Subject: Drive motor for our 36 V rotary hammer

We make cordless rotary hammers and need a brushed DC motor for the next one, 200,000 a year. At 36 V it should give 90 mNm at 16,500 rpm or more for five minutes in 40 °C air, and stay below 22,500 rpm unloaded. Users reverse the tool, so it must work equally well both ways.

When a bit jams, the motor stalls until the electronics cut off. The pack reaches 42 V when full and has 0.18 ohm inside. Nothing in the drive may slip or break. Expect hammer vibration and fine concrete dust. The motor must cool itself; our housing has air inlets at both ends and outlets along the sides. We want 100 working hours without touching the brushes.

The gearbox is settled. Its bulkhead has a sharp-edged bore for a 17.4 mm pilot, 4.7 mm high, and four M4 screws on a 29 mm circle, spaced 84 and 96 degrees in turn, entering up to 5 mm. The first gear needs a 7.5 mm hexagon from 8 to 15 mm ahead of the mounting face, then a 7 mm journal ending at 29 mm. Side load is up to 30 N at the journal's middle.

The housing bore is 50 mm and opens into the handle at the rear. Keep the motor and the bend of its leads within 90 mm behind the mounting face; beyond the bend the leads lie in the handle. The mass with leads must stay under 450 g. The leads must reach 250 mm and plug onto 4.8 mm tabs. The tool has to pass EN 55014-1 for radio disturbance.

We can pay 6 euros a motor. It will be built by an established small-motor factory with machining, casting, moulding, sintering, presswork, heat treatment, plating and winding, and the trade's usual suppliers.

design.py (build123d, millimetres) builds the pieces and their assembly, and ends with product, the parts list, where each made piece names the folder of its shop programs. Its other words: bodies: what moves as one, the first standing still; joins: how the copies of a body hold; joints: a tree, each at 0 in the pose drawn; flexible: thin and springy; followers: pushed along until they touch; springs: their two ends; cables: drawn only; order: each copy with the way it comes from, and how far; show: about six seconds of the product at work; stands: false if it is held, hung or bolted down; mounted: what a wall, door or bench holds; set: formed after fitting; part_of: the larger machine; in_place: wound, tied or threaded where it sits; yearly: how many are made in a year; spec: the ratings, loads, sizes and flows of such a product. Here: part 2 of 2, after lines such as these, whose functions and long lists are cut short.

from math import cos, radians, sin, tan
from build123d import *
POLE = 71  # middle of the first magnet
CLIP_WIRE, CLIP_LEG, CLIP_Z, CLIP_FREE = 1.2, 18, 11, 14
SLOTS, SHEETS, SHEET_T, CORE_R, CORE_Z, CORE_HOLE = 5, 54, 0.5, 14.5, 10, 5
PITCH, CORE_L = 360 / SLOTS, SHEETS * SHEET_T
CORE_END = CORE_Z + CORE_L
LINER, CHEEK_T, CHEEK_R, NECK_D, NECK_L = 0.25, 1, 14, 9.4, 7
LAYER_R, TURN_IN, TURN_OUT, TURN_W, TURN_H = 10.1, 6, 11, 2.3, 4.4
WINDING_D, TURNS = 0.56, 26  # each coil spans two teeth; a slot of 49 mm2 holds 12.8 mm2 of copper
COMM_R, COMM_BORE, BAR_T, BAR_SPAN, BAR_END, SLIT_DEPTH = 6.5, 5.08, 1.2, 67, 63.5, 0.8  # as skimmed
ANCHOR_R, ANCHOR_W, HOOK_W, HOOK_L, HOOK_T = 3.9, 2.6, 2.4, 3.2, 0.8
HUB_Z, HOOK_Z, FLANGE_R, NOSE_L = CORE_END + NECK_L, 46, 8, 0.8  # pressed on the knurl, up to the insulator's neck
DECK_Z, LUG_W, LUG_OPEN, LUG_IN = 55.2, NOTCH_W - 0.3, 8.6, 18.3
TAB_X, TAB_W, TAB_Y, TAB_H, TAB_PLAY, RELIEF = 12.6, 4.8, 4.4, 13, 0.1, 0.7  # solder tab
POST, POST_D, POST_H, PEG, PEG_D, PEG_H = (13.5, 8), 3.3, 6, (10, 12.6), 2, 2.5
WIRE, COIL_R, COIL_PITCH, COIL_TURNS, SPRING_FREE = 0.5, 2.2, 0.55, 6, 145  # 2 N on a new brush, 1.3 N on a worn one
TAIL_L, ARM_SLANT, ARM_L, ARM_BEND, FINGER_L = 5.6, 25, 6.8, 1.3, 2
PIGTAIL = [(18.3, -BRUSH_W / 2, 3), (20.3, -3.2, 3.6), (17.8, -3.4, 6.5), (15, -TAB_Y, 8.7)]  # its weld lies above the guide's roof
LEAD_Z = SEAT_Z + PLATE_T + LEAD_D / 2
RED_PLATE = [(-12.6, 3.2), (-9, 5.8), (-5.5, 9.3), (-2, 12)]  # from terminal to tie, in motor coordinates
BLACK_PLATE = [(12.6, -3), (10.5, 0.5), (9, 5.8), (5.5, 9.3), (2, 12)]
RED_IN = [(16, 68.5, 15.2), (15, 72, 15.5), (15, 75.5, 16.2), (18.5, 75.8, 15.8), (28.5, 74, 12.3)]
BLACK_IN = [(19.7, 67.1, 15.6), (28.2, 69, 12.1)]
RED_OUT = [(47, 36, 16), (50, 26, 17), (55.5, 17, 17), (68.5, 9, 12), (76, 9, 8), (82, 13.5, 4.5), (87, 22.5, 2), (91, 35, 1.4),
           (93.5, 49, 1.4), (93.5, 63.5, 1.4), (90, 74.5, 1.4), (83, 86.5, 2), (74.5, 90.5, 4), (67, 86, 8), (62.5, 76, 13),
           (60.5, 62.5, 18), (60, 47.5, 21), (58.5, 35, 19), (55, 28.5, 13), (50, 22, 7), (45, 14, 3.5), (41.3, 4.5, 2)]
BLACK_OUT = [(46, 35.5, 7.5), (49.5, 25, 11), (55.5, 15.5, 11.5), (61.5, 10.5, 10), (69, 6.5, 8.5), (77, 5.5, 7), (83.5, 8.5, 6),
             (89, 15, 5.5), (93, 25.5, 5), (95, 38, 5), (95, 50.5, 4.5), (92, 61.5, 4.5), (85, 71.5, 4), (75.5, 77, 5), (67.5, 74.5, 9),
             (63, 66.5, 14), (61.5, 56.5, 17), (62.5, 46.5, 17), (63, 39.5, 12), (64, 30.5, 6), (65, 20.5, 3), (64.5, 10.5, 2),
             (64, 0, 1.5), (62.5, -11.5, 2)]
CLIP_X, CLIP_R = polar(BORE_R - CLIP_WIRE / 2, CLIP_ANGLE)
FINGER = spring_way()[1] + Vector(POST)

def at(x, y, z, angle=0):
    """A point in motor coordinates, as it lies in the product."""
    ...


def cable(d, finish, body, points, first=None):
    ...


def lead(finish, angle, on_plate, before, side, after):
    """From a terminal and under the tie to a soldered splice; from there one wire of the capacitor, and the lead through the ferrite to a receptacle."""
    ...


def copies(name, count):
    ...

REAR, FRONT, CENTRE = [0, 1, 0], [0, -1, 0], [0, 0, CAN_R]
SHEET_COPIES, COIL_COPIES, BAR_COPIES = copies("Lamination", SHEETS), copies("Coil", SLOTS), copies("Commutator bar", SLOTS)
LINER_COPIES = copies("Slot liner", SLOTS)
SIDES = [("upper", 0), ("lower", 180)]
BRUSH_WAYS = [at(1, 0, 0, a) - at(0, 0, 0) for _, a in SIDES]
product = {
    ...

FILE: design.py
    "springs": [
        *[{"copy": c, "from": ["frame", at(POST[0] - COIL_R, POST[1] + TAIL_L, DECK_Z + WIRE / 2, a)],
           "to": [f"{n} brush", at(*(FINGER + Vector(0, 0, DECK_Z)), a)]} for c, (n, a) in zip(copies("Brush spring", 2), SIDES)],
        {"copy": "Magnet spring-1", "from": ["frame", at(CLIP_X, -CLIP_R, CLIP_Z, POLE - 90)], "to": ["frame", at(CLIP_X, CLIP_R, CLIP_Z, POLE - 90)]},
    ],
    "cables": [
        # 1.5 mm2, crimped in the receptacles
        *lead("#e0243c plastic", 180, RED_PLATE, RED_IN, 0, RED_OUT),
        *lead("black plastic", 0, BLACK_PLATE, BLACK_IN, 1, BLACK_OUT),
        # the leads' tinned ends, soldered along the terminals
        *[cable(2, "tin", "frame", [at(x, 0.5 - TAB_Y, LEAD_Z, a) for x in (LUG_IN, TAB_X + TAB_W / 3)]) for a in (0, 180)],
        # pigtails, welded to the terminals before the guides are riveted
        *[cable(1.4, "copper", "frame", [at(x, y, DECK_Z + z, a) for x, y, z in PIGTAIL], f"{n} brush") for n, a in SIDES],
        # both ends of each coil, fused under the hooks of neighbouring bars
        *[cable(WINDING_D, "copper", "rotor", [at(r, 0, CORE_END + CHEEK_T + TURN_H, k * PITCH + a), at(FLANGE_R + 1, 0, HUB_Z, k * PITCH + hook),
                                               at(FLANGE_R + WINDING_D / 2, 0, HOOK_Z, k * PITCH + 2 * hook / 3),
                                               at(COMM_R + WINDING_D / 2, 0, HOOK_Z + HOOK_T + WINDING_D / 2, k * PITCH + hook)])
          for k in range(SLOTS) for r, a, hook in ((TURN_IN, 0, -PITCH / 2), ((3 * TURN_IN + TURN_OUT) / 4, PITCH / 2, PITCH / 2))],
    ],
    "order": [
        {"put": ["Shaft-1"]},
        {"group": "stack", "steps": [{"put": [c], "from": REAR, "travel": 2} for c in SHEET_COPIES]},
        {"put": ["@stack"], "from": FRONT, "travel": 60},
        {"put": LINER_COPIES, "from": REAR, "travel": 35},
        {"put": ["Slot insulator-1"], "from": FRONT, "travel": 50},
        {"put": ["Slot insulator-2"], "from": REAR, "travel": 50},
        {"put": ["Commutator hub-1", *BAR_COPIES], "from": REAR, "travel": 30},  # the press holds its slits in line with the slots
        {"put": ["Spacer-1"], "from": FRONT, "travel": 35},  # pressed to a gauge from the commutator's nose, which sets the bearings' preload
        *[{"put": [c], "in_place": "wound"} for c in COIL_COPIES],
        {"put": ["Fan-1"], "from": REAR, "travel": 40},  # then the commutator is skimmed and the rotor balanced
        {"put": ["Bearing outer ring-2", "Bearing inner ring-2"], "from": REAR, "travel": 10},
        {"group": "stator", "steps": [
            {"put": ["Can-1"]},
            {"put": ["Bearing outer ring-1", "Bearing inner ring-1"], "from": REAR, "travel": 75},  # its mandrel backs the staking, and the lancing of the end stops
            {"put": copies("Magnet", 2), "from": REAR, "travel": 65},  # on wet glue, along the flutes and up to the end stops
            {"put": ["Magnet spring-1"], "from": REAR, "travel": 60}]},  # then the magnets are magnetised in the can
        {"put": ["@stator"], "from": FRONT, "travel": 90},
        {"group": "brush gear", "steps": [
            {"put": ["Brush carrier-1"]},
            {"put": copies("Brush spring", 2), "from": REAR, "travel": 20},  # pins in the nest hold the arms where they will work
            # each pigtail is welded to its loose guide on the bench; the brush drops in ahead of the finger and is pushed back onto it
            *[{"put": [c], "path": [way * -2, [0, 20, 0]]} for c, way in zip(copies("Brush", 2), BRUSH_WAYS)],
            {"put": copies("Brush guide", 2), "from": REAR, "travel": 20},
            {"put": copies("Rivet", 4), "from": REAR, "travel": 20}]},  # rolled from the front, on a 3.5 anvil that clears guide and spring
        {"put": ["@brush gear"], "from": REAR, "travel": 25},  # the brushes are held back to pass bearing and commutator
        {"group": "end shield", "steps": [{"put": ["End plate-1"]}, {"put": ["Wave washer-1"], "from": FRONT, "travel": 10}]},
        {"put": ["@end shield"], "from": REAR, "travel": 15},
        {"put": ["Collar-1"], "from": FRONT, "travel": 20},  # an anvil backs the shaft through the end plate's hole
        {"put": ["Adapter-1"], "from": FRONT, "travel": 15},
        # the harness is threaded, shrunk and crimped on the bench, then soldered to the terminals
        {"put": ["Ferrite core-1"], "from": FRONT, "travel": 30},
        {"put": ["Capacitor-1"], "from": REAR, "travel": 30},
        {"put": ["Heat-shrink-1"], "in_place": "threaded"},
        {"put": copies("Receptacle", 2), "from": [0, 0, 1], "travel": 30},
        {"put": ["Cable tie-1"], "in_place": "tied"},
    ],
    "show": [{"move": {"spin": 180}, "seconds": 2}, {"move": {"spin": 1800}, "seconds": 4, "steady": True}],
    # 0.39 mWb a pole, 16 mNm an ampere, 0.25 ohm in the winding: 20,200 rpm idle; 100 mNm at 18,600 rpm and 7.3 A.
    # The motor has no fuse of its own: the tool's battery and switch must cut off a stall.
    "spec": {"volts": 36, "watts": 265, "grams": 410, "mates": [["Can-1", "M4"], ["Can-1", "PCD 29"]],
             "loads": [{"joint": "spin", "newton_metres": 0.9}]},
}
